# Thermal overload relay, three-pole, 45 to 63 A

## Who needs it
Panel builders and fitters, to protect three-phase motors from lasting overload and a lost phase. It plugs into our contactor and drops its coil.

## What it must do
- Setting adjustable from 45 to 63 A on the front.
- IEC 60947-4-1, class 10A: holds at 1.05 times the setting, trips at 1.2 times; trips in 2 to 10 s at 7.2 times; trips at 1.15 times with one phase dead.
- On a trip one control contact opens and another closes: 3 A, 230 V AC.
- Hand or automatic reset, at most 10 N. Holding the reset must not prevent a trip.
- A stop function that can be disabled, a test function and a visible trip state.

## Conditions
- 690 V, 6 kV impulse: at least 5.5 mm clearance between poles. 5 kA fault behind a 125 A fuse.
- At most 6 W lost per pole.
- Closed panel, -25 to +40 °C, IP10 when mounted.

## Fit
- Contactor: three blades 13 x 2.5 mm, 28.5 mm apart, 12.5 mm free beyond its terminal face.
- Its hanging face stands 21.5 mm nearer the relay. It takes a fork 8.5 mm long, 21 mm left of the middle blade and 21 mm nearer the controls, and two latches 5.5 mm long, 32.5 mm nearer the controls.
- Bare stranded motor cables, 10 to 25 mm²; control wires, 0.75 to 2.5 mm².
- Motor terminals take 4 N m and a 50 N screwdriver push.
- Body up to 60 mm wide, 90 mm at the contactor's terminals; 125 mm high; 90 mm out from the terminal face.
- At most 400 g.

## Business
- 100,000 a year, middle price: cost matters, but not above reliable tripping.
- We are an ordinary switchgear maker, with presswork, machining, moulding, joining and finishing. Regular suppliers cover castings, electronics, fasteners, springs, heat treatment, contact metals and insulation.

The designer's answer:

## A third of a millimetre to decide in

Heat goes with the square of current. Between 1.05 and 1.2 times the setting it grows by (1.2/1.05)² = 1.31. Between the 45 and 63 A settings it grows by (63/45)² = 1.96. The dial must therefore double the travel to trip, and at 45 A about 1.03 mm must hold while 1.35 mm must trip. Play, friction and ambient drift share that 0.32 mm.

The other hard cases are the 2 s floor at 7.2 × 63 = 454 A, the 6 W limit, and blades spaced wider than the body allows.

## Choices that fix the layout

| Question | Chosen | Alternative | Why it loses |
|---|---|---|---|
| Heating the bimetals | Copper-cored strip in series with a wound heater | Strip of about 1.0 mΩ, heated only by its own current | 454² × 1.0 mΩ = 206 W into about 2.5 J/K: the 109 K needed comes in 1.3 s, under the 2 s floor |
| Pole spacing | 17.8 mm, outer blades cranked | 28.5 mm throughout | 54.4 + 2 × 10.7 = 75.8 mm body; limit 60 |
| Working the contacts | Spring toggle | Slide opens a contact directly | 0.32 mm between hold and trip cannot open a 1.1 mm gap |
| Warm panel | Compensating bimetal | None | 0.0228 mm/K × 20 K = 0.46 mm drift, more than the window |

## Heat that arrives on time

Each bimetal is 12 × 1.4 mm and stands 42.5 mm from its root to the push slide. Its own resistance is about 0.11 µΩ m × 40 mm / 16.8 mm² = 0.26 mΩ. A brass strip, 0.6 mm thick and about 10 mm wide, winds twice round it over mica and adds about 0.74 mΩ. With straps and joints a pole has an estimated 1.27 mΩ, so it loses 63² × 1.27 mΩ = 5.0 W before it warms. The mica delays the heater's share; I estimate 2.6 s at 454 A.

The heater is fixed to the bimetal's tip and bends with it. A copper line strap, held in housing and lid, keeps blade forces away from the bimetal.

## Adding up three strips

The push slide follows the bimetal that bends furthest; the pull slide is held back by the coldest. A differential lever pivots on the first and is forked over the second, 4 mm lower. Its nose is 4 mm above the pivot.

With all phases alike, the pull slide moves (38.5/42.5)² = 0.82 as far as the push slide, so the nose moves 1.18 times as far. With a dead phase it moves twice as far. The gain is 1.7.

The nose bears on the compensator, which moves 0.0209 mm/K the same way. That cancels 92% of the drift and leaves 0.04 mm over 20 K.

## Setting, snapping and resetting

The dial's cam lifts 1.45 mm in 172°. Through a link it shifts the release lever's hinge by about 1.2 mm. An eccentric on the link trims each relay by 0.7 mm either way at the cam.

The release lever carries one end of the toggle spring and the rocker the other. When the spring crosses the rocker's pivot, the rocker snaps through 14°, opens NC and closes NO.

The reset button turns the rocker back only to 4.6°. Cold, dead centre lies at 7.5 to 8.1°, so the spring finishes the job. Hot, it lies beyond the cam's reach, and a held button cannot keep NC closed. In automatic mode the selector stops the rocker at 5.3°, and it returns as the bimetals cool.

Pressed on to 5 mm, the button's finger lifts the NC leaf: that is the stop function. A small selector in the button blocks the stroke at 2.9 mm and disables it. The test pin is forked over a peg of the rocker, so it also sinks about 1 mm on a trip.

## Gripping 25 mm² in a 14.4 mm bay

A folded cage draws cable and strap together. Its M6 screw gives 4 N m / (0.2 × 6 mm) = 3.3 kN. The strap is a serrated trough and the pressure plate a curved shoe, which opens 7.3 mm for a conductor of about 6.5 mm. A block machined from bar would do the same, but 300,000 a year would need milling. Ledges on the terminal cover, borne at both ends, take the screwdriver's push.

## Pieces and how they are made

At this volume press tools and moulds pay.

| Pieces | Material | Process, and what it asks |
|---|---|---|
| Housing, lid, test pin | PA6-GF30 V0 | Moulded; the housing's chambers open to the line side, 0.5° draft on deep faces |
| Covers, shroud and base, button | PA6 V0 | Moulded; unfilled, so that the covers' and shroud's snaps can stretch |
| Dial, selectors, link, eccentric | PBT-GF30 V0 | Moulded; takes up little water, so settings keep their size |
| Slides, levers, rocker | PPS-GF40 | Moulded; stands the bimetals' heat |
| Blades, load and line straps | Copper ETP | Stamped; blades and load straps tinned |
| Supports | Steel DC01 | Stamped, tinned; bent to set the bimetal tips |
| Bimetals, compensator | Bimetal strip | Stamped and aged |
| Heaters; mica | Brass C260; mica sheet | Stamped and wound; die-cut to a plain outline |
| Cages, pressure plates | Steel DC01 | Stamped, zinc-plated; cages case-hardened first |
| Clamp screws | 23MnB4 | Headed and rolled |
| Control terminals; leaves | Brass C260; phosphor bronze | Stamped |
| Contact tips; rivets | AgNi; fine silver | Pressed and sintered; headed |
| Springs; label | Spring steel; polyester film | Coiled; die-cut |

Bought parts are the pole screws, auxiliary screws with captive washers, copper rivets, pivot pins, wave washers and an O-ring.

## Building from the open side

1. Join support, load strap, bimetal, mica, heater and line strap into a pole.
2. Push the poles into the housing, drive their screws and set the bimetal tips to a gauge.
3. Add the control terminals, then controls, slides, levers and springs, all in sight.
4. Snap on the lid, add the shroud base, rivet on the blades and snap on the shroud.
5. Fit the box terminals and their cover, then the auxiliary screws and their cover.
6. Calibrate through the lid by the eccentric, and label.

## Verdict on the brief

- **Setting range, hold at 1.05, trip at 1.2:** to be tested. I expect the trip near 1.14 mm at 45 A and 2.48 mm at 63 A, inside 1.03 to 1.35 and 2.03 to 2.65.
- **7.2 times:** to be tested. The estimated 2.6 s is close to the floor, with the heater near 265 °C; a trip under 2 s would call for thicker mica.
- **Dead phase:** to be tested.
- **Control contacts, 3 A:** to be tested. They press with only 0.15 to 0.2 N. That stays open: if they overheat or weld, the leaves and the toggle spring must be made stiffer.
- **Reset:** both modes provided; force estimated at up to 9 N, to be tested, as is tripping with the button held.
- **Stop, test, trip state:** provided. With stop disabled, the finger still grazes the NC leaf at full reset stroke, so it must be shortened until it clears. The pin's sink of about 1 mm is a modest signal; if fitters miss it, the rocker's peg must move further out.
- **Clearance:** met. Load straps are 6.7 mm apart; cages are 4.1 mm apart in a straight line, but a barrier at least 2 mm thick stands between them, and the way round its front edge is at least 2 × 6.6 = 13.2 mm, against 5.5 mm. Impulse and 5 kA fault: to be tested.
- **6 W per pole:** not shown. The 5.0 W is for cold metal; at 140 °C brass has gained about 18%, or 0.5 W in the heater, and the copper adds more. The hot loss must be worked out before release, and if it passes 6 W the heater strip, which has most of the resistance, must be thickened and the dial's cam matched to the smaller travel.
- **-25 to +40 °C:** to be tested; 8% of the drift remains, 0.12 mm over the 65 K.
- **IP10:** met; the cable windows are 10.3 × 11.2 mm and keep out the 50 mm sphere. Fine dust can enter.
- **Cables and wires:** met. The load clamp opens to 7.3 mm and closes to a 6 mm² hollow, the control clamp opens to 6 mm and closes to 0.1 mm.
- **4 N m and 50 N:** to be tested. The cage has only 4 mm of thread, and its floor corners are highly stressed: their bending at 3.3 kN must be calculated first, and a stronger steel chosen if they yield.
- **Contactor fit:** met: blades 13 × 2.5 mm, 28.5 mm apart, 12.5 mm free; fork 8.5 mm long, 21 mm left and about 21 mm nearer the controls; latches 5.5 mm long, 32.5 mm nearer.
- **Size:** met: body 54.5 mm over its label (limit 60), 78 mm at the shroud (90), 110.7 mm high (125), 78.5 mm out from the terminal face (90).
- **Mass:** met, 345 g of the 400 g allowed.
- **Price:** not costed.

design.py (build123d, millimetres) builds the pieces and their assembly, and ends with product, the parts list, where each made piece names the folder of its shop programs. Its other words: bodies: what moves as one, the first standing still; joins: how the copies of a body hold; joints: a tree, each at 0 in the pose drawn; stops: copies that meet at the end of a range; followers: pushed along until they touch; springs: their two ends; order: each copy with the way it comes from, and how far; show: about six seconds of the product at work; stands: false if it is held, hung or bolted down; mounted: what a wall, door or bench holds; pushed: stays until it is moved on; bends: pressed aside as the other moves; part_of: the larger machine; yearly: how many are made in a year; spec: the ratings, loads, sizes and flows of such a product; turn: leaves its place by turning; tools: tool points with their payload. Part 1 of 2:

FILE: design.py
"""Three-pole bimetal overload relay, 45 to 63 A, lying on its back: controls up, cables at -y, blades at +y."""

from math import atan2, cos, degrees, dist, radians, sin, tan

from build123d import *


DRAFT = 0.5
PLAY = 0.15
CUT = Mode.SUBTRACT
SIDES = (-1, 1)

# Housing
HALF, TOP, WALL, COVE = 27.2, 103, 1.5, 0.8
INNER, IN_WALL = 25.6, 26.3  # ribs end inside the side wall
BACK, SEAM, FRONT, LOW_FRONT, NOSE = 28.5, 24.5, 0, -10, -28.5  # y of the faces
LID_IN, LOW_IN, RIB_END = BACK - WALL, LOW_FRONT + WALL, SEAM - WALL
CEILING, STEP, SIDE_TOP, HORN, HORN_Y = 101, 73.4, 72.2, 74.2, -24.2
BAY_FLOOR, SILL, SHOULDER = 26, 29, 49.5
BAY_HALF, BAY_LOW_HALF = 7.2, 7.9
CATCH_X, CATCH_TOP, CATCH_LOW, CATCH_REACH = 23.7, 99.9, 3.1, 11.6
# pairs of snap arms: x, z, y of the window, y of the arm's root
CATCHES = [(CATCH_X, CATCH_TOP, FRONT, LID_IN), (23.2, 66, LOW_FRONT, LID_IN), (CATCH_X, CATCH_LOW, LOW_FRONT, RIB_END)]
LID_FOOT, TONGUE_HALF = 28, 2.4
DECK, DECK_END, PARTITION_HALF = (58.7, 59.9), -15.2, 0.65  # walls round the poles, at the seam

# Hooks on the lid
FORK_X, FORK_HALF, EAR_Y, EAR_Z = -21, 5.3, (31.3, 33), (87, 88.6)
LUG_Z, LUG_EYE, HOOK_GAP = (99.5, 102), ((-0.7, 2.4), (29.5, 32.8)), ((11.5, 13.9), (BACK, 32.5))

# Poles; x is counted from the middle of a pole
PITCH = 17.8
POLES = (-PITCH, 0, PITCH)
PARTITIONS = (-PITCH / 2, PITCH / 2)
POLE_SCREW, POLE_HOLE, COLLAR_D, COLLAR_H = (1.4, 14.5), 3.9, 11, 1.8
SCREW_SEAT = LOW_FRONT + 1.6  # the live head lies sunk behind its collar
STRAP_Y = SCREW_SEAT + WALL
COPPER, COPPER_R = 2, 1.6
FOOT_X, FOOT_TOP, SUPPORT_STEP = 6.4, 20, 1  # where strap and support are brazed
STRAP_HALF, SADDLE_Z, CABLE_Z = 4.7, 41.3, 47.8
STRAP_RIB_Z = 33
LIP_Y, LIP_FOOT, LIP_WAIST, LIP_R = -22.1, 37.5, 3.9, 1
TRIM_STOCK, GRIP = 0.1, 0.02  # the strap leaves its trimming die 0.1 wider each side, and so sits tight between the housing's ribs
STACK_Y, ROOT = (6, 18), (5.8, 14.5)  # width and welded root of the bimetal
BIMETAL_X, BIMETAL_T, BIMETAL_TOP = -1.8, 1.4, 58
MICA_T, MICA_MARGIN = 0.3, 0.7
HEATER_T, HEATER_W = 0.6, 10.5  # 0.74 of the pole's 1.27 milliohm, 5 W at 63 A
LAP_W, LAP_Z = 9, (52.2, 57.8)  # where it is brazed to the bimetal's bare tip, clear of turns and mica on both faces
COIL_Z, COIL_RISE, HALF_TURNS = 15.5, 6, 3
COIL_AXIS, COIL_R = (BIMETAL_X + BIMETAL_T / 2, sum(STACK_Y) / 2), BIMETAL_T / 2 + MICA_T
LINE_X, LINE_Y, TANG_Z = (3.2, 5.7), (-1.6, 5.9), (45, 50.5)  # line strap: its faces, its leg and its tang
HEAT_RANGE = [-1.3, 3.8]  # degrees: -1 mm at the push slide at -25 C, 2.8 mm after a trip at the top setting in a hot panel

# Blades and their shroud
BLADE_PITCH, BLADE_W, BLADE_T, BLADE_R = 28.5, 13, 2.5, 2.5
BLADES_X = (-BLADE_PITCH, 0, BLADE_PITCH)
BLADE_Z, BLADE_TIP, BLADE_LEAD, RUN_Y = 67, 62.5, 4, 30.2
TAB_Y, TAB_Z, TAB_R = (33.3, 42.3), (42.8, 51.8), 4.4  # where a blade is riveted to its line strap
BLADE_RIVET, BLADE_HOLE = (sum(TAB_Y) / 2, sum(TAB_Z) / 2), 3.1  # as (y, z)
SHROUD_HALF, SHROUD_Y, SHROUD_Z, SHROUD_WALL = 39, (28.6, 50), (40.2, 71.3), 1.2
CLIPS = [((-32, 32), SHROUD_Z[1], 1), ((-20, 13.4), SHROUD_Z[0], -1)]  # pairs of catches: xs, z, way out
CLIP_Y, EYE_HALF, EYE_Y = 29.4, 1.9, (29.35, 30.5)

# Load terminals and their cover
CLAMP_Y, CLAMP_TRAVEL, CAGE_LIP = -16.3, (-2.6, 4.1), 2.8
CAGE_T, CAGE_R, CAGE_HALF, CAGE_DEPTH, CAGE_ROOF, CAGE_NOTCH = 2, 1, 4.85, 11.2, 55.4, 42.1
CAGE_VEE = 20  # degrees; the floor bears on the saddle near the walls
PLATE_Z, PLATE_T, PLATE_R, PLATE_HALF, PLATE_Y = 46, 1.5, 6.3, 4.6, (-5.5, 4.5)  # opens 7.3 mm, and closes to 6 mm2
PLATE_HOLE, PLATE_SINK, SCREW_NECK = 3.4, 4.8, 17.5
COVER_TOP, PANEL_Y, PANEL_T = 75, -23.5, 1.2
WINDOW_HALF, WINDOW_Z = 5.15, (38.5, 49.7)
REST_HALF, REST_Z, REST_LEDGE, REST_CATCH, REST_BARB = 4, (35.4, 36.8), 34.7, LOW_IN + 0.2, 0.6  # the cover's rests under the cages

# Auxiliary terminals 98, 97, 96, 95 and their contacts
AUX_PITCH, AUX_Y, AUX_Z, AUX_T = 10.3, 4.9, 88, 1
AUX_X = [AUX_PITCH * k for k in (-1.5, -0.5, 0.5, 1.5)]
AUX_RIBS = (-AUX_PITCH, 0, AUX_PITCH)
AUX_NOSE, AUX_HALF, AUX_WALL, AUX_SEAT = -3.7, 19.7, (8.8, 10.3), 101.8
AUX_THREAD, AUX_LEAD, AUX_LENGTH, AUX_HEAD_Z, AUX_TRAVEL = 3.5, 0.6, 9, 96, 5.9
TERMINAL_HALF, TERMINAL_Y, TAIL_HALF, BARB = 3.7, (1.5, 9.8), 2.5, 0.2
TERMINAL_X = (-TERMINAL_HALF, 4.65)  # the right edge runs in a groove of the rib, so that a wire cannot lift the terminal
SKIRT_Z = 94.4
LANE, LEG_X = (11.2, 15.2), 2.5
CONTACT_Z, TIP_D, TIP_H, CONTACT_GAP = 65, 2.5, 0.7, 1.1
LEAF_T, LEAF_R, LEAF_ROOT, LEAF_KNEE, LEAF_TAB = 0.2, 0.8, 12.2, 70, (3, 5)
CONTACT_Y, RIVET_D, RIVET_LENGTH = sum(LANE) / 2, 1.2, 0.9
LEAF_X = LEG_X + AUX_T + 2 * TIP_H  # inner face of a closed leaf

# Controls, as (x, y)
DIAL, DIAL_D, DIAL_TURN, DIAL_JOURNAL = (-13.3, 19.2), 13.4, 172, 6.2
CAM_LOW, CAM_LIFT = 1.2, 1.45
MODE, MODE_D, MODE_JOURNAL = (0, 19.2), 9, 5
TEST, TEST_D = (6.4, 15.5), 3
BUTTON, BUTTON_TOP, BUTTON_HALF, BUTTON_Y, STROKE = (14.5, 17.5), 110, 4.8, (13.4, 24.35), 5
RESET_STROKE = 2.9  # the first part of the stroke resets, the rest opens NC
SELECTOR, SELECTOR_NECK = (BUTTON[0], 22.3), (106.8, 109.1)
RING_BORE, RING_CORD, RING_Z = 2.5, 1, (98.2, 99.7)  # friction ring of the stop selector, squeezed by a fifth
SHELF, WASHER_GAP, BUTTON_STOP = 98.4, 0.55, 92
TOE_X, TOE_Z, FINGER_X, FINGER_Z = (21.3, 23.9), 74.9, (6.3, 7.05), 79.6  # the button's reset cam, and its stop finger, set for the bowed leaf
STEM_X = (-1.3, 0.3)  # of the test pin, from its head

# Trip mechanism, as (x, z) in the plane y = MID
MID, LEVER_HALF, PIN_D = 20.5, 3, 2
RUN, SLIP = 0.15, 0.05  # play of hubs and seats; the pins are shut in between housing and lid
ROCKER_PIN_D, PIN_END = 1.2, 26.3  # a thin pin keeps friction under a tenth of the trip travel
PUSH_Z, PULL_Z, SLIDE_T, SLIDE_X, SLIDE_Y = 57, 53, 2, (-24.3, 22.3), (22.2, 26.9)
FEELER_R, FEELER_Y = 0.95, 16.8
LEVER_X, LEVER_NOSE = POLES[0] + BIMETAL_X - FEELER_R, (-1.85, 4)
LINK_PIVOT, HINGE, ROCKER_PIVOT = (-16.35, 84.5), (-17.8, 77), (13.5, 80)
PINS = {LINK_PIVOT: (PIN_D, 16), ROCKER_PIVOT: (ROCKER_PIN_D, 12)}  # diameter, length
ECCENTRIC_D, THROW = 4, 0.7
ECCENTRIC = (DIAL[0] - CAM_LOW - ECCENTRIC_D / 2, 93.5 + THROW)
RETURN_SEAT = 92.5
# on the release lever, from its hinge
ANCHOR, RETURN_PIP, ARM_UNDER = (19.5, 1.45), (11.5, 2.5), -1.5
COMPENSATOR_X, COMPENSATOR_T, COMPENSATOR_ROOT = -3.4, 0.7, 10.5
COMPENSATOR_SET = 2.4  # degrees toward the differential lever when free: takes up the play and its own flexing
# on the rocker, from its pivot
TOGGLE_SEAT, RESET_ARM, MODE_ARM, TEST_PEG = (-5.9, 0), (6, -9), (-8.5, 14.5), (-3.8, 6)
KNUCKLE_D, NOSE_D, RUN_UP = 2.4, 4.6, 0.4  # the rocker has a free run before it meets the NC leaf
# degrees of the rocker: cold, dead centre lies at 7.5 (45 A) to 8.1 (63 A), so it snaps home from the button's cam (4.6) and the automatic stop (5.3)
TRIPPED = 14
# coil springs: wire, outside, active coils, free length
TOGGLE_SPRING, RETURN_SPRING, RESET_SPRING = (0.55, 6, 4.5, 12.7), (0.6, 4, 7, 13.6), (0.5, 4.6, 9, 18)


def about(middle, half):
    return middle - half, middle + half


def swung(point, pivot, angle=0):
    """Where a point of a lever lies, with the lever on its pivot and turned by angle."""
    c, s = cos(radians(angle)), sin(radians(angle))
    return pivot[0] + point[0] * c - point[1] * s, pivot[1] + point[0] * s + point[1] * c


def pull(profile, plane, way, taper, mode):
    """Extrudes a profile from a plane along the vector way, narrowing by taper."""
    body = Solid.extrude(plane * profile.face(), way)
    if taper:
        body = body.draft(body.faces().filter_by(plane, reverse=True), Plane(plane.origin, z_dir=way), taper)
    add(body, mode=mode)


def draw(profile, ys, mode=Mode.ADD):
    """Extrudes an (x, z) profile from ys[0] to ys[1]; what is deeper than 3 mm gets the draft."""
    depth = ys[1] - ys[0]
    pull(profile, Plane.XZ.offset(-ys[0]), (0, depth, 0), DRAFT if abs(depth) > 3.01 else 0, mode)


def outline(points):
    return Face(Wire.make_polygon(points))


def prism(points, ys, mode=Mode.ADD):
    draw(outline(points), ys, mode)


def corners(us, vs):
    return [(us[0], vs[0]), (us[1], vs[0]), (us[1], vs[1]), (us[0], vs[1])]


def block(xs, ys, zs, mode=Mode.ADD):
    prism(corners(sorted(xs), zs), ys, mode)


def row(xs):
    """Repeats features along x."""
    return Locations(*[(x, 0, 0) for x in xs])


def pair(xs, ys, zs, mode=Mode.ADD):
    """A block and its mirror image."""
    with row((0, -sum(xs))):
        block(xs, ys, zs, mode)


def symmetric(edge):
    """An outline from its right half."""
    return edge + [(-x, z) for x, z in edge[::-1]]


def peg(centre, d, ys, mode=Mode.ADD):
    draw(Face(Wire.make_circle(d / 2, Plane(centre))), ys, mode)


def across(points, xs, mode=Mode.ADD):
    """Extrudes a (y, z) outline along x."""
    pull(outline(points), Plane.YZ.offset(xs[0]), (xs[1] - xs[0], 0, 0), 0, mode)


def upright(points, zs, mode=Mode.ADD, taper=0):
    """Extrudes an (x, y) outline along z."""
    pull(outline(points), Plane.XY.offset(zs[0]), (0, 0, zs[1] - zs[0]), taper, mode)


def disc(centre, d, zs, mode=Mode.ADD, arc=(0, 360)):
    """An upright cylinder, or its sector between two angles."""
    with Locations(Location((*centre, min(zs)), arc[0])):
        add(Solid.make_cylinder(d / 2, abs(zs[1] - zs[0]), angle=arc[1] - arc[0]), mode=mode)


def pip(root, way, radius, length, mode=Mode.ADD):
    """A cone that centres a spring or leads a pin in."""
    add(Solid.make_cone(radius, 0.6 * radius, length, Plane(root, z_dir=way)), mode=mode)


def at(point, y=MID):
    """An (x, z) point of the mechanism in space."""
    return point[0], y, point[1]


def strip(line, thickness, radius):
    """The section of a bent strip, from its middle line and inner radius."""
    with BuildSketch() as section:
        with BuildLine():
            FilletPolyline(*line, radius=radius + thickness / 2)
        trace(line_width=thickness)
    return section.sketch


# ---------------------------------------------------------------- housing and covers


def index_marks(grow):
    """Outlines of the dial's pointer and the mode tab on the auxiliary cover."""
    x = DIAL[0]
    return [[(x - 2.4 - grow, 8), (x + 2.4 + grow, 8), (x + 0.2 + grow, 12.3 + 2 * grow), (x - 0.2 - grow, 12.3 + 2 * grow)],
            [(-5.5 - grow, 8), (5.5 + grow, 8), (5.5 + grow, 12.7), (5, 13.2 + grow), (-5, 13.2 + grow), (-5.5 - grow, 12.7)]]


def chamber(xs, floor, zs):
    """Cuts a room from the seam, its corners rounded with half the wall."""
    with BuildPart() as room:
        block(xs, (SEAM, floor), zs)
        fillet(room.edges().filter_by_position(Axis.Y, NOSE, RIB_END), COVE)
    add(room.part, mode=CUT)


def load_bays():
    """Three terminal bays between barriers, on four gusseted feet."""
    block(about(0, 30), (NOSE, FRONT), (HORN, 110), CUT)
    across(corners((HORN_Y, FRONT), (STEP, 76)), about(0, 30), CUT)  # the cover's roof lies behind the horns
    pair((25.3, 30), (NOSE, FRONT), (SIDE_TOP, 76), CUT)
    pair((24, 30), (NOSE, LOW_FRONT), (SIDE_TOP, 76), CUT)
    for half, top in ((BAY_LOW_HALF, SHOULDER), (BAY_HALF, 77)):
        with BuildPart() as bay:
            block(about(0, half), (NOSE, LOW_FRONT), (BAY_FLOOR, top))
            fillet(bay.edges().group_by(Axis.Y)[-1], COVE)
        with row(POLES):
            add(bay.part, mode=CUT)
    with row(POLES):
        block(about(0, 7.8), (NOSE, NOSE + 2.5), (SHOULDER - 1, 54.5), CUT)
    block(about(0, 30), (NOSE, -24.5), (BAY_FLOOR, SILL + PLAY), CUT)
    with row((-17.6, 0, 17.6)):
        block(about(0, 5.8), (NOSE, LOW_FRONT), (-1, BAY_FLOOR - WALL), CUT)
        block(about(0, 5.8), (NOSE, -22.5), (20, SILL), CUT)
    pair((7.4, 10.2), (NOSE, LOW_FRONT), (-1, 22.5), CUT)
    across([(LOW_FRONT, -1), (LOW_FRONT, 12.3), (NOSE, 22.7), (NOSE, -1)], about(0, 30), CUT)


def round_stubs(gap, ys, mode=Mode.ADD):
    """A block round the end of each line strap."""
    with row(POLES):
        block((LINE_X[0] - gap, LINE_X[1] + gap), ys, (TAB_Z[0] - gap, TAB_Z[1] + gap), mode)


def pole_chambers():
    """A compartment for each pole, with seats for its straps and guides for the slides."""
    side, ledge = PITCH / 2 + PARTITION_HALF, LID_FOOT + WALL - PLAY
    for xs in ((-INNER, -side), about(0, PITCH / 2 - PARTITION_HALF), (side, INNER)):
        chamber(xs, LOW_IN, (1.6, DECK[0]))
    block(about(0, INNER + SLIP), (SEAM, RIB_END), (1.55, ledge + 0.3), CUT)  # for the lid's foot
    block((-INNER, DECK_END), (SEAM, MID - 1.5 - PLAY), (DECK[0] - 1, DECK[1] + 1), CUT)  # its edge keeps the differential lever on its pin
    block((DECK_END, INNER - PLAY), (SEAM, LID_IN - PLAY), DECK)
    with row(PARTITIONS):
        block(about(0, PARTITION_HALF), (SEAM, LID_IN - PLAY), (ledge + 0.3, DECK[0]))  # reaches into the lid
        for z in (PUSH_Z, PULL_Z):
            block(about(0, 2), (LID_IN, SLIDE_Y[0] - 0.1), about(z, SLIDE_T / 2 + PLAY), CUT)
    with row(POLES):
        block(about(0, STRAP_HALF + PLAY), (LOW_FRONT, LOW_IN), (REST_LEDGE, SADDLE_Z + 2.2), CUT)
        peg((0, CABLE_Z), 2 * (CABLE_Z - SADDLE_Z) - 1.2, (LOW_FRONT, LOW_IN))  # stops the cable
        peg(POLE_SCREW, COLLAR_D, (LOW_FRONT, LOW_FRONT - COLLAR_H))
        peg(POLE_SCREW, COLLAR_D, (LOW_IN, STRAP_Y))
        block(about(0, 8.5), (LOW_IN, STRAP_Y), about(STRAP_RIB_Z, 0.9))
        # four ribs grip the load strap's edges, so that the pole cannot turn on its screw
        for side, edge, z in ((-1, STRAP_HALF, 10.5), (1, FOOT_X, 10.5), (-1, STRAP_HALF, STRAP_RIB_Z), (1, STRAP_HALF, STRAP_RIB_Z)):
            face = edge + TRIM_STOCK - GRIP
            rib = ((face, LOW_IN), (face, STRAP_Y + COPPER), (face + 0.5, STRAP_Y + 3), (8.5, STRAP_Y + 3), (8.5, LOW_IN))
            upright([(side * x, y) for x, y in rib], about(z, 0.9))
        peg(POLE_SCREW, 8.2, (NOSE, SCREW_SEAT), CUT)
        peg(POLE_SCREW, POLE_HOLE, (SCREW_SEAT, STRAP_Y), CUT)
        block((LINE_X[0] - WALL, 8.2), (LOW_IN, LINE_Y[0] - 0.1), (TANG_Z[0] - WALL, TANG_Z[1] + WALL))  # socket of the tang
        block((LINE_X[0] - GRIP, LINE_X[1] + GRIP), (LINE_Y[0], LOW_IN), (TANG_Z[0] - 0.05, TANG_Z[1] + 0.05), CUT)


def auxiliary_bays():
    """Four bays between ribs, each with a slot for its terminal and a pocket for the screw."""
    block(about(0, 21.5), (WALL, AUX_WALL[1]), (79, 102))
    with row(AUX_X):
        block(about(0, 4.25), (AUX_NOSE, AUX_WALL[0]), (AUX_Z + 0.8, 105), CUT)
        block(about(0, 4.25), (AUX_NOSE, FRONT), (80, 90), CUT)
        block(about(0, 3.05), (FRONT, AUX_WALL[0]), (80.5, 90), CUT)
        block((0, 3.55), (FRONT, TERMINAL_Y[0]), (86.5, 90), CUT)  # for the washer's tab
        block(about(0, 2.4), AUX_WALL, (AUX_Z - 1.15, AUX_Z), CUT)
        # the terminal's seat takes the screw's torque, and its blind end the pull of the wire
        across(corners((TERMINAL_Y[0], AUX_WALL[1]), (AUX_Z, AUX_Z + AUX_T)), TERMINAL_X, CUT)
    block(about(0, 15), (AUX_NOSE, FRONT), (80, 85), CUT)
    across([(AUX_NOSE, 87.5), (-2.3, 89), (-2.3, 93.5), (AUX_NOSE, 95.5)], about(0, 15), CUT)
    upright(corners(about(0, 15), (-1.2, AUX_WALL[0])), (AUX_SEAT, 105), CUT)
    for mark in index_marks(PLAY):
        upright(mark, (TOP - 0.85, 105), CUT)
    pair((19, 20.5), (AUX_NOSE, 0.3), (SKIRT_Z - 0.3, SKIRT_Z + 1.3), CUT)  # for the cover's barbs


def switch_seats():
    """Bosses, stops, guides and spring seats of the trip mechanism."""
    wall = AUX_WALL[1]
    for pivot, root, end in ((LINK_PIVOT, wall, 14), (ROCKER_PIVOT, wall, MID - LEVER_HALF - PLAY)):
        peg(pivot, 4.4, (root, end))
    block(about(ROCKER_PIVOT[0], 2.4), (WALL, wall), (77.6, 80))
    block(about(0, 0.8), (LOW_IN, LANE[1]), (DECK[1] - 1, 71.5))  # barrier between NO and NC
    block(about(0, 0.7), (WALL, LANE[1]), (71, 90))
    x, z = swung(RESET_ARM, ROCKER_PIVOT)
    block((x - 3, x - KNUCKLE_D / 2 + 0.23), (LOW_IN, MID - 1.2), (DECK[1] - 1, z + 1.5))  # rest of the rocker
    block((-2.1, 0.9), (WALL, MID + 1), (71.2, HINGE[1] + ARM_UNDER + 0.13))  # rest of the release lever: it sets the cold dead centre
    block((TOE_X[1] - 0.05, IN_WALL), (WALL, RIB_END), about(TOE_Z, 1))  # these back the button's cam and finger
    block((FINGER_X[0] - 1.6, FINGER_X[0]), (WALL, LANE[1]), (FINGER_Z - 4, FINGER_Z + 0.8))
    block((10.85, 19), (wall, 20), (BUTTON_STOP - 1.6, BUTTON_STOP + 0.03))
    block((SELECTOR[0] + 0.5, 21.3), (wall, 24), (BUTTON_STOP - 1.6, BUTTON_STOP + 0.03))
    block((20.8, IN_WALL), (WALL, 24), (BUTTON_STOP - 2.2, BUTTON_STOP + 0.03))
    block((TOE_X[0] - PLAY, TOE_X[1] + PLAY), (24, MID - 1.5 - PLAY), about(BUTTON_STOP, 3), CUT)
    block(about(BUTTON[0], 3.5), (wall, 20), (BUTTON_STOP - 1, BUTTON_STOP + 0.7))
    block(about(BUTTON[0], 2.6), (20, BUTTON[1] - 2.6), (BUTTON_STOP - 0.1, 94), CUT)
    x = swung(RETURN_PIP, HINGE)[0]
    block(about(x, 3.55), (wall, RIB_END), (RETURN_SEAT - 2, RETURN_SEAT + 1.5))
    block(about(x, 2.2), (RIB_END, MID - 2.2), (89, RETURN_SEAT + 0.03), CUT)
    left, right = (TEST[0] + u for u in STEM_X)
    block((left - 1.6, right + 1.2), (wall, 17), (93.5, 96))
    block((left - PLAY, right + PLAY), (17, TEST[1] - PLAY), (93, 97), CUT)


def catch_ducts():
    """The windows that end in ledges for the lid's snap arms."""
    for x, z, face, root in CATCHES:
        ledge = root - CATCH_REACH + SLIP
        pair((x - 2.9, IN_WALL), (face + WALL, ledge + WALL), about(z, 2.7))
        pair(about(x, 1.6), (face - COVE, ledge), about(z, 1.4), CUT)
        pair((x - 1.3, x + 0.6), (ledge, ledge + WALL), about(z, 1.1), CUT)


def side_notch():
    """The opening into the switch chamber, under the auxiliary terminals."""
    with BuildPart() as notch:
        with BuildSketch(Plane.YZ.offset(-20.2)) as section:
            Polygon((FRONT - 1, 75), (8, 75.1), (8, 80.3), (FRONT - 1, 80.4), align=None)
            fillet(section.vertices().group_by(Axis.X)[-1], 2.4)
        extrude(amount=-HALF)
    return notch.part


def rib_roots():
    """Where the step, the roof, ribs and catch ducts meet a wall in a cove."""
    on_deck = [(x, 5, DECK[1]) for x in (-1, 1, 16.5, 18.5)]
    on_sides = [(side * INNER, y, z) for side in SIDES for y, z in ((4, 6), (4, 63), (4, 69), (12, 97))] + [(INNER, 12, z) for z in about(TOE_Z, 1)]
    behind_bays = [(x, AUX_WALL[1], z) for x, z in ((0, CEILING), (-1, 84.5), (1, 84.5), (6, 93.5), (6, 96), (-6, 90.5), (-6, 94), (16, 90.5))]
    return [(0, FRONT, STEP), *on_deck, *on_sides, *behind_bays]


def make_housing():
    with BuildPart() as housing:
        with BuildSketch(mode=Mode.PRIVATE) as rim:
            RectangleRounded(2 * HALF, TOP + 0.2, 0.6, align=(Align.CENTER, Align.MIN))
        draw(rim.sketch, (SEAM, NOSE))
        load_bays()
        block(about(0, 21.7), (FRONT, AUX_NOSE), (80.5, TOP - 0.1))
        for y, above, radius in ((NOSE, 70, 3.5), (AUX_NOSE, 100, 2)):
            tips = housing.edges().filter_by(Axis.X).filter_by_position(Axis.Y, *about(y, 0.01))
            fillet(tips.filter_by_position(Axis.Z, above, TOP), radius)
        chamber(about(0, INNER), LOW_IN, (DECK[1], 71.3))
        chamber(about(0, INNER), WALL, (68, CEILING + 0.1))
        pole_chambers()
        auxiliary_bays()
        switch_seats()
        catch_ducts()
        for pivot, (d, length) in PINS.items():
            with BuildSketch(Plane.XZ.offset(-PIN_END)), Locations(pivot):
                Circle((d + SLIP) / 2)
            extrude(amount=length, mode=CUT)
        add(side_notch(), mode=CUT)
        with BuildSketch(Plane.XZ), Locations((CATCH_X, 86.5)):
            SlotOverall(13.4, 3, rotation=90)
        extrude(amount=-WALL, mode=CUT)
        block(about(0, 30), (FRONT, 0.3), (78.5, 79), CUT)  # groove under the auxiliary terminals
        roof = (CEILING - 0.3, TOP + 1)
        block(about(BUTTON[0], BUTTON_HALF + 0.2), (SEAM, BUTTON_Y[0] - PLAY), roof, CUT)
        for centre, d in ((DIAL, DIAL_D), (MODE, MODE_D), (TEST, TEST_D)):
            disc(centre, d + 2 * PLAY, roof, CUT)
        disc(MODE, MODE_D + 1.3, roof, CUT, arc=(180, 360))
        block(about(MODE[0], TONGUE_HALF + PLAY), (SEAM, 22), roof, CUT)  # the lid's tongue replaces a thin web
        for root in rib_roots():
            fillet(min(housing.edges(), key=lambda edge: dist(edge.center(), root)), COVE)
        with row(AUX_X[1:2]):  # the NO terminal's groove runs on through the barrier
            across(corners((TERMINAL_Y[0], LANE[1]), (AUX_Z, AUX_Z + AUX_T)), (0, TERMINAL_X[1]), CUT)
    return housing.part


def snap_arms(x, root, z):
    """Two barbed arms on a lid, each over its window."""
    barb = -CATCH_REACH
    with BuildPart(mode=Mode.PRIVATE) as arm:
        upright([(-0.8, 0), (0.35, 0), (0.5, barb), (1.05, barb), (1, barb - 0.4), (0.3, barb - 2), (-0.4, barb - 2)], about(0, 2))
        block(about(0, 2), (0, barb - 2), about(0, 1), Mode.INTERSECT)
    with Locations((x, root, z), Location((-x, root, z), (0, 180, 0))):
        add(arm.part)
    pair((x + 0.35, INNER), (root, root + WALL), about(z, 1), CUT)


def contactor_hooks():
    """Fork, lug and hook that hang the relay on its contactor, and two braces over the shroud."""
    block(about(FORK_X, FORK_HALF), (BACK, 37), (86.5, 91.5))
    block(about(FORK_X, 4), (37, BACK), (89, 92), CUT)
    for side in SIDES:
        upright([(side * u, y) for u, y in ((5.5, BACK), (12, BACK), (8.2, 33), (8.1, 35), (5.6, 35))], (71.5, 73.5))
    with BuildSketch(Plane.XY.offset(86), mode=Mode.PRIVATE) as gap:
        with Locations((FORK_X, 37)):
            SlotOverall(12.4, 4.3, rotation=90)
    extrude(gap.sketch, 4, mode=CUT)
    with row(about(FORK_X, FORK_HALF)):
        block(about(0, 0.9), EAR_Y, EAR_Z)
    upright([(-3, BACK), (8, BACK), (7.9, 33.2), (7, 34), (-2, 34), (-2.9, 33.2)], LUG_Z)
    upright(corners(*LUG_EYE), LUG_Z, CUT)
    (tip, stem), (_, bow) = HOOK_GAP
    upright([(stem, BACK), (16.8, BACK), (16.7, 34), (12.5, 34), (tip, 33), (tip, 31.2), (12.8, 31.2), (12.8, bow), (stem, bow)], LUG_Z)
    block((16, 18.3), (BACK, 33.3), (97.5, 100))


def make_lid():
    with BuildPart() as lid:
        block(about(0, HALF), (SEAM, BACK), (LID_FOOT, TOP + 0.2))
        block(about(0, INNER), (SEAM, LID_IN), (LID_FOOT + WALL, CEILING + 0.1), CUT)
        block(about(MODE[0], TONGUE_HALF), (SEAM, 23.2), (CEILING + 0.1, TOP + 0.2))
        for centre, d in ((DIAL, DIAL_D), (MODE, MODE_D)):
            disc(centre, d + 2 * PLAY, (CEILING, TOP + 1), CUT)
        for xs in ((-17, -15), (9.2, 11.6)):
            block(xs, (BACK, 27.3), (102, 104), CUT)
        contactor_hooks()
        block(about(0, INNER - PLAY), (RIB_END, SEAM), (1.75, LID_FOOT + WALL))  # its foot lies inside the housing
        pair((CATCH_X + 0.35, INNER), (RIB_END, SEAM), (0, CATCH_LOW), CUT)
        for x, z, _, root in CATCHES:
            snap_arms(x, root, z)
        round_stubs(1.1, (BACK, RUN_Y + 1))  # collars that hold the line straps
        round_stubs(0.12, (RUN_Y + 1, LID_IN), CUT)
        # inside: ribs astride the partitions, sockets and the shelf that carries dial and mode selector
        with row(PARTITIONS):
            pair((0.8, 1.9), (LID_IN, SEAM), (LID_FOOT + 1, TAB_Z[1]))
        behind = MID + LEVER_HALF + PLAY
        for pivot, (d, _) in PINS.items():
            peg(pivot, 4.2, (LID_IN, behind))
            peg(pivot, d + SLIP, (behind, behind + 3), CUT)
            pip(at(pivot, behind), (0, 1, 0), 0.8 * d, 0.8, CUT)
        block((-14, -9), (LID_IN, behind), about(HINGE[1] + 1, 0.7))
        block(about(sum(TOE_X) / 2, 0.8), (LID_IN, MID + 1.5 + PLAY), (BUTTON_STOP - 1.6, BUTTON_STOP - 0.1))
        block(about(swung(RETURN_PIP, HINGE)[0], 1.5), (LID_IN, MID + 2.2), (RETURN_SEAT - 1.8, RETURN_SEAT - 0.3))
        block((-20, 4.2), (LID_IN, 14), (SHELF - 1.8, SHELF + 0.05))
        across([(14, SHELF - 0.7), (14, SHELF), (16, SHELF)], (-21, 5), CUT)  # a ramp lifts the wave washers
        block((4, TEST[0] + 0.8), (LID_IN, TEST[1] + TEST_D / 2 + PLAY), (SHELF - 1.8, SHELF + 0.05))  # keeps the test pin upright
        with BuildSketch(Plane.XY.offset(SHELF - 2)):
            for (x, y), d in ((DIAL, DIAL_JOURNAL), (MODE, MODE_JOURNAL)):
                with Locations((x, y)):
                    Circle(d / 2 + 0.1)
                    Trapezoid(d + 0.4, 6, 89.05, align=(Align.CENTER, Align.MAX))
        extrude(amount=2.5, mode=CUT)
        block(about(DIAL[0], 0.8), (LID_IN, 25.6), (SHELF - 1, 99.8))  # stop of the dial
        peg(ECCENTRIC, 3.5, (LID_IN, BACK), CUT)  # for calibrating
    return lid.part


def cage_rest():
    """Keeps a cage up. Its end lies in the bay's back wall, which takes the screwdriver's push, and snaps behind it."""
    root, tip, (under, over) = PANEL_Y + PANEL_T, STRAP_Y - 0.2, REST_Z
    with BuildPart() as rest:
        across([(root, under), (REST_CATCH, REST_LEDGE + SLIP), (REST_CATCH, REST_LEDGE - REST_BARB), (tip, REST_LEDGE + 0.3),
                (tip, REST_LEDGE + over - under), (root, over)], about(0, BAY_HALF))
        block(about(0, REST_HALF), (root, tip), (SILL, SADDLE_Z), Mode.INTERSECT)
    return rest.part


def make_terminal_cover():
    rear, inside = FRONT - 0.05, PANEL_Y + PANEL_T
    eave, under, foot = SIDE_TOP + 0.4, STEP + 0.05, BAY_FLOOR + 0.2
    with BuildPart() as cover:
        roof = [(rear, COVER_TOP + 0.2), (-21.2, COVER_TOP), (PANEL_Y, eave)]
        across([*roof, (PANEL_Y, foot), (inside, foot), (inside, 72), (-20.8, under),
                (rear - 0.5, under + 0.2), (rear, under + 0.7)], about(0, HALF))
        pair((25.5, 28), (inside, rear), (eave, under + 1))
        for x in PARTITIONS:
            block(about(x, 3.5), (-21.1, HORN_Y + 0.1), (72, COVER_TOP))
        for half, top in ((HALF, SIDE_TOP), (PITCH, COVER_TOP)):  # cheeks and sill
            with BuildSketch(Plane.YZ) as cheek:
                Polygon((PANEL_Y, foot), (PANEL_Y, top), (NOSE, top), (NOSE, foot + 0.05), align=None)
                fillet(cheek.vertices().group_by(Axis.X)[0].sort_by(Axis.Y)[-1], 4)
            extrude(amount=half, both=True)
        block(about(0, 27), (rear, NOSE), (0, TOP), Mode.INTERSECT)
        for x in POLES:
            for y, half, z in ((PANEL_Y, 5.4, 32.5), (NOSE, 6.3, 30.8)):
                with BuildSketch(Plane.XZ.offset(-y)):
                    Polygon(*corners(about(x, half), (z, 80)), align=None)
            loft(ruled=True, mode=CUT)
        with row(POLES):
            block(about(0, WINDOW_HALF), (PANEL_Y, inside), WINDOW_Z, CUT)
            add(cage_rest())
            block(about(0, 5), (inside, -11), (71.9, 73.8))
            block(about(0, 6.4), (inside, NOSE + WALL), (foot + 1.3, 29.8), CUT)  # cores the sill
            disc((0, CLAMP_Y), 7.2, (71, 76), CUT)
        for x, top in ((PITCH / 2, under), (1.5 * PITCH, eave)):  # slots for the barriers
            pair(about(x, PITCH / 2 - BAY_HALF + 0.2), (NOSE, -20), (SHOULDER - 0.2, top), CUT)
            pair(about(x, PITCH / 2 - BAY_LOW_HALF + 0.2), (NOSE, inside), (SILL, SHOULDER), CUT)
            pair(about(x, PITCH / 2 - BAY_LOW_HALF + 0.2), (-24.7, inside), (BAY_FLOOR, SILL + 1), CUT)
        pair(about(PITCH / 2, PITCH / 2 - BAY_HALF + 0.2), (NOSE, HORN_Y + 0.1), (70, 76), CUT)
        pair(about(PITCH / 2, PITCH / 2 - BAY_HALF + 0.4), (rear, HORN_Y), (STEP - 0.2, HORN + 0.2), CUT)  # grooves pass the horns
        # two arms carry the apron that closes the auxiliary screw pockets
        block(about(0, AUX_HALF - 0.2), (rear, -1.2), (80.4, 84.8))
        with row(AUX_X):
            across([(rear, 84), (-1.2, 84), (-1.2, 87), (-4, 87), (-4, 88.2), (-1.2, 88.9), (rear, 88.9)], about(0, 4.05))
        with BuildSketch(Plane.YZ.offset(AUX_PITCH)) as arm:
            Polygon((rear, 74.5), (-5.2, 74.5), (-5.2, COVER_TOP), (-2, COVER_TOP), (-2, 83), (-1.2, 84.8), (rear, 84.8), align=None)
            fillet(arm.vertices().sort_by_distance((-2, COVER_TOP))[0], 3)
        mirror(extrude(amount=1.6, both=True), Plane.YZ)
    return cover.part


def make_auxiliary_cover():
    half = AUX_HALF - 0.2
    with BuildPart() as cover:
        upright(corners(about(0, half), (-1.1, AUX_WALL[0] - PLAY)), (AUX_SEAT, TOP))
        upright(corners(about(0, half), (-1.1, 0.05)), (AUX_SEAT, SKIRT_Z), taper=DRAFT)
        for mark in index_marks(0):
            upright(mark, (TOP - 0.8, TOP))
        with row(AUX_X):
            disc((0, AUX_Y), 7.4, (100, AUX_SEAT))
            disc((0, AUX_Y), 5.8, (100, TOP), CUT)
        with row(AUX_RIBS):
            prism(symmetric([(2, SKIRT_Z), (1.25, SKIRT_Z + 0.8), (1.15, AUX_SEAT)]), (-2, 1), CUT)
        for side in SIDES:  # a slit frees a snap leg at each end
            prism([(side * x, z) for x, z in ((16.3, SKIRT_Z), (18.2, SKIRT_Z), (18.1, 100), (16.4, 100))], (-2, 0.5), CUT)
            prism([(side * x, SKIRT_Z + z) for x, z in ((19, 0), (19.5, 0), (20.1, 1), (20.1, 1.2), (19, 1.2))], (-1, -0.05))
    return cover.part


def shroud_body(inset):
    end, low = SHROUD_Y[1] - inset, SHROUD_Z[0] + inset
    with BuildPart() as body:
        block(about(0, SHROUD_HALF - inset), (RUN_Y, end), (low, SHROUD_Z[1] - inset))
        across([(34, low), (SHROUD_Y[1], low + 4.5), (SHROUD_Y[1], low)], about(0, 40), CUT)
        pair(about(BLADE_PITCH / 2, 4 + inset), (end, end - 4), (30, 80), CUT)
    return body.part


def make_shroud():
    low = SHROUD_Z[0]
    with BuildPart() as shroud:
        add(shroud_body(0))
        with BuildPart(mode=CUT):
            add(shroud_body(SHROUD_WALL))
            with row((-9.5, 18.4)):  # barriers between the blades, clear of the rivets
                block(about(0, 0.6), (SHROUD_Y[1], RUN_Y), (30, 80), CUT)
            pair(about(BLADE_PITCH + 1.5, 0.6), (SHROUD_Y[1], RUN_Y + BLADE_T + 0.05), (30, 63), CUT)
        block(about(0, 20), (RUN_Y, RUN_Y + 3), (low + SHROUD_WALL, low + 2.5), CUT)  # for the lip of the base
        with row(BLADES_X):
            block(about(0, BLADE_W / 2 + 0.2), (SHROUD_Y[1], 48), (BLADE_Z - 0.2, BLADE_Z + BLADE_T + 0.2), CUT)
        for xs, edge, out in CLIPS:  # eyes for the barbs of the base
            middle = edge - out * SHROUD_WALL / 2
            with row(xs):
                block(about(0, 3), (RUN_Y, SHROUD_Y[0]), about(middle, SHROUD_WALL / 2))
                block(about(0, EYE_HALF), EYE_Y, about(middle, SHROUD_WALL / 2 + 0.1), CUT)
    return shroud.part


def make_shroud_base():
    ys, (low, high) = (SHROUD_Y[0], RUN_Y), SHROUD_Z
    with BuildPart() as base:
        block(about(0, SHROUD_HALF), ys, SHROUD_Z)
        block(about(0, 28), (RUN_Y, RUN_Y + 2.8), (low + SHROUD_WALL + PLAY, low + 2.35))  # a lip covers the joint
        pair((26, 28.5), ys, (52, high - 1.4), CUT)
        round_stubs(1.1 + PLAY, (RUN_Y + 3, ys[0]), CUT)
        for xs, edge, out in CLIPS:
            z = edge - out * (SHROUD_WALL + 0.1)
            with row(xs):
                block(about(0, 3.1), ys, (z, edge), CUT)
                across([(CLIP_Y, z), (CLIP_Y, z + out * 0.5), (RUN_Y, z)], about(0, 1.7))
    return base.part


def make_label():
    with BuildPart() as label:
        with BuildSketch():
            RectangleRounded(32, 71, 2)
        extrude(amount=0.1)
    return label.part


# ---------------------------------------------------------------- poles


def saddle():
    """The strap's section with its turned-down lip, revolved about the cable into a trough."""
    leg, lip, z = STRAP_Y + COPPER / 2, LIP_Y + COPPER / 2, SADDLE_Z - COPPER / 2
    with BuildPart() as form:
        with BuildSketch(Plane.YZ):
            add(strip([(leg, 0), (leg, z), (lip, z), (lip, 0)], COPPER, LIP_R))
            with Locations((CLAMP_Y + 1.5, SADDLE_Z)), GridLocations(1, 0, 9, 1):
                RegularPolygon(0.25, 4, mode=CUT)  # serrations
        revolve(axis=Axis((0, 0, CABLE_Z), (0, 1, 0)))
    return form.part


def make_load_strap():
    half, neck = STRAP_HALF, LIP_Y + COPPER + LIP_R
    with BuildPart() as strap:
        with BuildSketch(Plane.XZ):
            Polygon((-half, 9), (FOOT_X, 9), (FOOT_X, FOOT_TOP), (half, 23), (half, CABLE_Z), (-half, CABLE_Z), align=None)
            with Locations(POLE_SCREW):
                Circle(AUX_THREAD / 2, mode=CUT)
        extrude(amount=1 - LIP_Y)
        add(saddle(), mode=Mode.INTERSECT)
        across(corners((NOSE, neck), (0, LIP_FOOT)), about(0, 8), CUT)
        for side in SIDES:  # the lip flares from a waist to its square foot
            upright([(side * x, y) for x, y in ((half, neck), (LIP_WAIST, neck - 1), (LIP_WAIST, neck - 2), (half, LIP_Y + 0.1))], (LIP_FOOT, CABLE_Z), CUT)
    return strap.part


def support_line():
    x, y = BIMETAL_X - COPPER / 2, STRAP_Y + 1.5 * COPPER
    return [(FOOT_X, y), (x, y), (x, STACK_Y[1])]


def make_support():
    """Takes the pole screw and carries the bimetal; it is bent in the open housing to set the tip to a gauge."""
    with BuildPart() as support:
        with BuildSketch(Plane.XY.offset(ROOT[0])):
            add(strip(support_line(), COPPER, COPPER_R))
        extrude(amount=FOOT_TOP - ROOT[0])
        across(corners((SUPPORT_STEP, STACK_Y[1]), (ROOT[1], FOOT_TOP)), about(0, 8), CUT)
        peg(POLE_SCREW, AUX_THREAD, (STRAP_Y + COPPER, STRAP_Y + 2.4 * COPPER), CUT)
    return support.part


def coil_place(k):
    """Where half turn k of the heater lies on the bimetal."""
    return Location((*COIL_AXIS, COIL_Z + k * COIL_RISE), 180 * k)


def slant(low, high):
    """A band that rises across the bimetal, as (y, z) from the coil's axis."""
    half = STACK_Y[1] - COIL_AXIS[1]
    return [(-half, low), (half, low + COIL_RISE), (half, high + COIL_RISE), (-half, high)]


def heater_tail():
    coil, strap = COIL_AXIS[0] + COIL_R + HEATER_T / 2, LINE_X[0] - HEATER_T / 2
    return [(coil, STACK_Y[0]), (coil, 5.2), (strap, 2.8), (strap, LINE_Y[0])]


def heater_lap():
    """As (x, z): past the mica, the heater's end steps down onto the bimetal."""
    x, (low, high) = BIMETAL_X - HEATER_T / 2, LAP_Z
    return [(x - MICA_T, low - 3), (x - MICA_T, low - 1.2), (x, low), (x, high)]


def heater_riser():
    """As (y, z): the last face, from the last bend up to the lap."""
    (front, back), z, top = STACK_Y, COIL_Z + HALF_TURNS * COIL_RISE, heater_lap()[0][1]
    return [(back, z), (front, z + COIL_RISE), (front, top), (front + LAP_W, top), (front + LAP_W, z + HEATER_W + 2), (back, z + HEATER_W)]


def make_heater():
    """Two turns of strip that bend with the bimetal: the current climbs them and returns down the bimetal."""
    with BuildPart() as half_turn:
        across(slant(0, HEATER_W), (COIL_R, COIL_R + HEATER_T))
        end = half_turn.faces().sort_by(Axis.Y)[-1]
        revolve(end, Axis((0, end.center().Y, 0), (0, 0, 1)), 180)
    with BuildPart() as heater:
        with BuildSketch(Plane.XY.offset(COIL_Z)):
            add(strip(heater_tail(), HEATER_T, HEATER_T))
        extrude(amount=HEATER_W)
        with Locations(*map(coil_place, range(HALF_TURNS))):
            add(half_turn.part)
        across(heater_riser(), about(heater_lap()[0][0], HEATER_T / 2))
        with BuildSketch(Plane.XZ.offset(-STACK_Y[0])):
            add(strip(heater_lap(), HEATER_T, HEATER_T))
        extrude(amount=-LAP_W)
    return heater.part


def make_bimetal():
    with BuildPart() as bimetal:
        across(corners(STACK_Y, (ROOT[0], BIMETAL_TOP)), (BIMETAL_X, BIMETAL_X + BIMETAL_T))
        fillet(bimetal.edges().filter_by(Axis.X), 0.6)
    return bimetal.part


def mica_outline():
    return slant(-MICA_MARGIN, (HALF_TURNS - 1) * COIL_RISE + HEATER_W + MICA_MARGIN)


def make_mica():
    with BuildPart() as mica:
        across(mica_outline(), (COIL_R - MICA_T, COIL_R))
    return mica.part


def line_strap_outline():
    """As (y, z): the leg for the heater, the shoulder inside the lid, the stub for the blade, and the barbed tang."""
    (front, back), (low, high), (under, over) = LINE_Y, TAB_Z, TANG_Z
    shoulder, end, barb = LID_IN - SLIP, TAB_Y[1], LOW_IN + 2.5
    return [(front, COIL_Z), (back, COIL_Z), (back, low - 1), (shoulder, low - 1), (shoulder, low), (end, low), (end, high), (front, high),
            (front, over), (barb, over), (barb, over + BARB), (LOW_IN, over - BARB),
            (LOW_IN, under + BARB), (barb, under - BARB), (barb, under), (front, under)]


def rivet_hole(xs):
    with BuildPart() as hole:
        with BuildSketch(Plane.YZ.offset(xs[0])), Locations(BLADE_RIVET):
            Circle(BLADE_HOLE / 2)
        extrude(amount=xs[1] - xs[0])
    add(hole.part, mode=CUT)


def make_blade_rivet():
    """Squeezed with tongs, so that neither heat nor force reaches the closed case."""
    grip = 2 * BLADE_T
    with BuildPart() as rivet:
        with BuildSketch(Plane.XZ):
            with BuildLine():
                RadiusArc((0, 1.8), (2.6, 0), 2.8)
                Polyline((2.6, 0), (1.5, 0), (1.5, -grip), (2.6, -grip))
                RadiusArc((2.6, -grip), (0, -grip - 1.8), 2.8)
                Line((0, -grip - 1.8), (0, 1.8))
            make_face()
        revolve()
    return rivet.part

def make_line_strap():
    """Held by housing and lid, it keeps the forces of mounting from the bimetal."""
    with BuildPart() as strap:
        across(line_strap_outline(), LINE_X)
        fillet(strap.edges().filter_by(Axis.X).group_by(Axis.Y)[-1], TAB_R)
        rivet_hole(LINE_X)
    return strap.part


def tab_x(side):
    """The middle of a blade's tab, which lies on that side of its line strap."""
    return sum(LINE_X) / 2 + side * BLADE_T


def blade_run(side):
    """The upright part of an outer blade as (x, z), from the tab's bend round to the tab's bend."""
    middle, start = side * (BLADE_PITCH - PITCH), tab_x(side) + side * (BLADE_R + BLADE_T / 2)
    outer, inner, top = middle + side * BLADE_W / 2, middle - side * BLADE_W / 2, BLADE_Z - BLADE_R
    relief, heel = start + 0.5 * side, start + 8.5 * side
    knee = [(outer, 55)] if side < 0 else [(heel, 57), (outer, 61)]
    return [(start, TAB_Z[0]), (heel, TAB_Z[0]), *knee, (outer, top), (inner, top), (inner, 59),
            (relief, 54.5), (relief, TAB_Z[1]), (start, TAB_Z[1])]


def outer_blade(side):
    x, y, z = tab_x(side), RUN_Y + BLADE_T / 2, BLADE_Z + BLADE_T / 2
    with BuildPart() as bar:
        prism(blade_run(side), (RUN_Y, RUN_Y + BLADE_T))
        with BuildSketch(Plane.XY.offset(TAB_Z[0])):
            add(strip([(x, TAB_Y[1]), (x, y), (x + 5 * side, y)], BLADE_T, BLADE_R))
        extrude(amount=TAB_Z[1] - TAB_Z[0])
        fillet(bar.edges().filter_by(Axis.X).group_by(Axis.Y)[-1], TAB_R)
        with BuildSketch(Plane.YZ.offset(side * (BLADE_PITCH - PITCH))):
            add(strip([(y, z - 5), (y, z), (BLADE_TIP, z)], BLADE_T, BLADE_R))
        extrude(amount=BLADE_W / 2, both=True)
        fillet(bar.edges().filter_by(Axis.Z).group_by(Axis.Y)[-1], BLADE_LEAD)
        rivet_hole(about(x, BLADE_T / 2))
    return bar.part


def make_left_blade():
    return outer_blade(-1)


def make_right_blade():
    return outer_blade(1)


def middle_tongue():
    """As (x, y), with a relief beside the bend."""
    half, relief, neck = BLADE_W / 2, LINE_X[1] - BLADE_R - 0.5, TAB_Y[1] + 3
    return [(-half, TAB_Y[0]), (relief, TAB_Y[0]), (relief, neck), (half, neck), (half, BLADE_TIP), (-half, BLADE_TIP)]


def make_middle_blade():
    x, z = tab_x(1), BLADE_Z + BLADE_T / 2
    with BuildPart() as bar:
        upright(middle_tongue(), (BLADE_Z, BLADE_Z + BLADE_T))
        with BuildSketch(Plane.XZ.offset(-TAB_Y[1])):
            add(strip([(x, TAB_Z[0]), (x, z), (0, z)], BLADE_T, BLADE_R))
        extrude(amount=TAB_Y[1] - TAB_Y[0])
        fillet(bar.edges().filter_by(Axis.X).group_by(Axis.Z)[0], TAB_R)
        fillet(bar.edges().filter_by(Axis.Z).group_by(Axis.Y)[-1], BLADE_LEAD)
        rivet_hole(about(x, BLADE_T / 2))
    return bar.part


def cage_line():
    x, roof = CAGE_HALF + CAGE_T / 2, CAGE_ROOF + CAGE_T / 2
    keel = CABLE_Z - (CABLE_Z - SADDLE_Z + COPPER + CAGE_T / 2) / cos(radians(CAGE_VEE))
    floor, lap = keel + x * tan(radians(CAGE_VEE)), roof + CAGE_T + 0.04
    return [(4.1, roof), (-x, roof), (-x, floor), (0, keel), (x, floor), (x, lap), (-4.6, lap)]


def make_cage():
    """A folded, case-hardened frame, tapped M6 through its lapped roof; it bears 3.3 kN at 4 N m."""
    with BuildPart() as cage:
        with BuildSketch(Plane.XZ):
            add(strip(cage_line(), CAGE_T, CAGE_R))
        extrude(amount=CAGE_DEPTH / 2, both=True)
        across(corners((-CAGE_DEPTH, -CAGE_LIP), (30, CAGE_NOTCH)), about(0, 8), CUT)  # clears the strap's lip
        disc((0, 0), 6, (CAGE_ROOF, 60), CUT)
    return cage.part


def cross(span, width):
    """Outline of a cross recess."""
    a, b = span / 2, width / 2
    return [swung(p, (0, 0), turn) for turn in range(0, 360, 90) for p in ((a, -b), (a, b), (b, b))]


def clamp_screw_profile(riveted):
    """Half section as (r, z), from the crown of the shoulder that bears in the pressure plate."""
    tip = [(0, -1.45), (2.25, -1.45), (1.6, -0.8)] if riveted else [(0, -1.75), (1.6, -1.75)]
    return [*tip, (1.6, 0.3), (2.3, 0.6), (3, 1.1), (3, SCREW_NECK), (4.25, SCREW_NECK), (4.25, 21), (3.7, 21.6), (0, 21.6)]


def make_clamp_screw(riveted=True):
    with BuildPart() as screw:
        with BuildSketch(Plane.XZ):
            Polygon(*clamp_screw_profile(riveted), align=None)
        revolve()
        upright(cross(5, 1.4), (21.6, 18.6), CUT)
        upright(corners(about(0, 5), about(0, 0.6)), (21.6, 20), CUT)
    return screw.part


def shoe(rear, rise):
    """The pressure plate's ribbed section with its upturned nose, revolved to the curve of the trough."""
    nose, z, radius = PLATE_Y[0] + PLATE_T / 2, PLATE_T / 2, LIP_R + PLATE_T
    knee = (PLATE_Y[0] + radius, radius)
    with BuildPart() as form:
        with BuildSketch(Plane.YZ):
            add(strip([(rear, z), (nose, z), (nose, rise)], PLATE_T, LIP_R))
            with Locations(knee), PolarLocations(radius - 0.18, 5, start_angle=195, angular_range=80, rotate=False):
                Rectangle(1, 1, align=(Align.MAX, Align.MAX), mode=CUT)
            with Locations((3.3, 0)), GridLocations(1, 0, 2, 1):
                RegularPolygon(0.25, 4, mode=CUT)
        revolve(axis=Axis((0, 0, PLATE_R), (0, 1, 0)))
    return form.part


def make_pressure_plate():
    """The screw's rivet lies sunk in it."""
    with BuildPart() as plate:
        add(shoe(PLATE_Y[1], 3))
        upright(corners(about(0, PLATE_HALF), about(0, 6)), (-1, 4), Mode.INTERSECT)
        with Locations(Plane.YX):
            CounterSinkHole(PLATE_HOLE / 2, PLATE_SINK / 2, counter_sink_angle=90)
    return plate.part


def small_screw(head_d, head_h, length):
    """An M3.5 screw with slot and cross recess."""
    with BuildPart() as screw:
        disc((0, 0), head_d, (0, head_h))
        fillet(screw.edges().sort_by(Axis.Z)[-1], 0.7)
        disc((0, 0), AUX_THREAD, (-length, 0))
        upright(cross(3.6, 0.9), (head_h, head_h - 1.7), CUT)
        upright(corners(about(0, 4), about(0, 0.4)), (head_h, head_h - 0.9), CUT)
    return screw.part


def make_pole_screw():
    return small_screw(7, 2.1, 6)


# ---------------------------------------------------------------- auxiliary contacts


def make_auxiliary_screw():
    with BuildPart() as screw:
        add(small_screw(5.6, 2.5, AUX_LENGTH))
        disc((0, 0), 4, (-1.1, 0), CUT)
        disc((0, 0), 2.8, (-1.1, 0))  # the neck keeps the washer captive
    return screw.part


def make_clamp_washer():
    with BuildPart() as washer:
        upright(corners(about(0, 4), (-3.4, 3.7)), (-1, 0))
        prism([(-3.2, 0), (0.4, 0), (3.4, -2.4), (2.8, -3.2), (0, -1), (-3.2, -1)], (-4.6, -3.55))  # keeps the wire in
        block((-3.2, 0), (-3.6, -3.3), (-1, 0))
        disc((0, 0), 3.1, (-1, 0), CUT)
    return washer.part


def terminal_outline():
    """A barb on each edge bites into the housing."""
    half, (front, rear) = TERMINAL_HALF, TERMINAL_Y
    left, right = ([(x, front), (x, 7.2), (x + side * BARB, 8.2), (side * half, 8.2), (side * half, rear)] for side, x in zip(SIDES, TERMINAL_X))
    return right + left[::-1]


def terminal_plate(x):
    """The tapped plate under an auxiliary screw, with its drawn collar."""
    upright([(x + u, y) for u, y in terminal_outline()], (AUX_Z, AUX_Z + AUX_T))
    disc((x, AUX_Y), AUX_THREAD + AUX_T, (AUX_Z - 1, AUX_Z))
    disc((x, AUX_Y), AUX_THREAD, about(AUX_Z, 1), CUT)


def make_leaf_terminal():
    with BuildPart() as terminal:
        terminal_plate(0)
        upright(corners(about(0, TAIL_HALF), (TERMINAL_Y[1], LANE[1])), (AUX_Z, AUX_Z + AUX_T))
    return terminal.part


def leg_line(side):
    x, z = LEG_X + AUX_T / 2, AUX_Z + AUX_T / 2
    return [(side * (AUX_X[2] + TAIL_HALF), z), (side * x, z), (side * x, CONTACT_Z - 2)]


def fixed_terminal(side):
    with BuildPart() as terminal:
        terminal_plate(side * AUX_X[2])
        upright(corners((side * AUX_X[2], side * (AUX_X[2] + TAIL_HALF)), (TERMINAL_Y[1], LANE[0])), (AUX_Z, AUX_Z + AUX_T))
        with BuildSketch(Plane.XZ.offset(-LANE[1])):
            add(strip(leg_line(side), AUX_T, AUX_T))
        extrude(amount=LANE[1] - LANE[0])
    return terminal.part


def make_no_terminal():
    return fixed_terminal(-1)


def make_nc_terminal():
    return fixed_terminal(1)
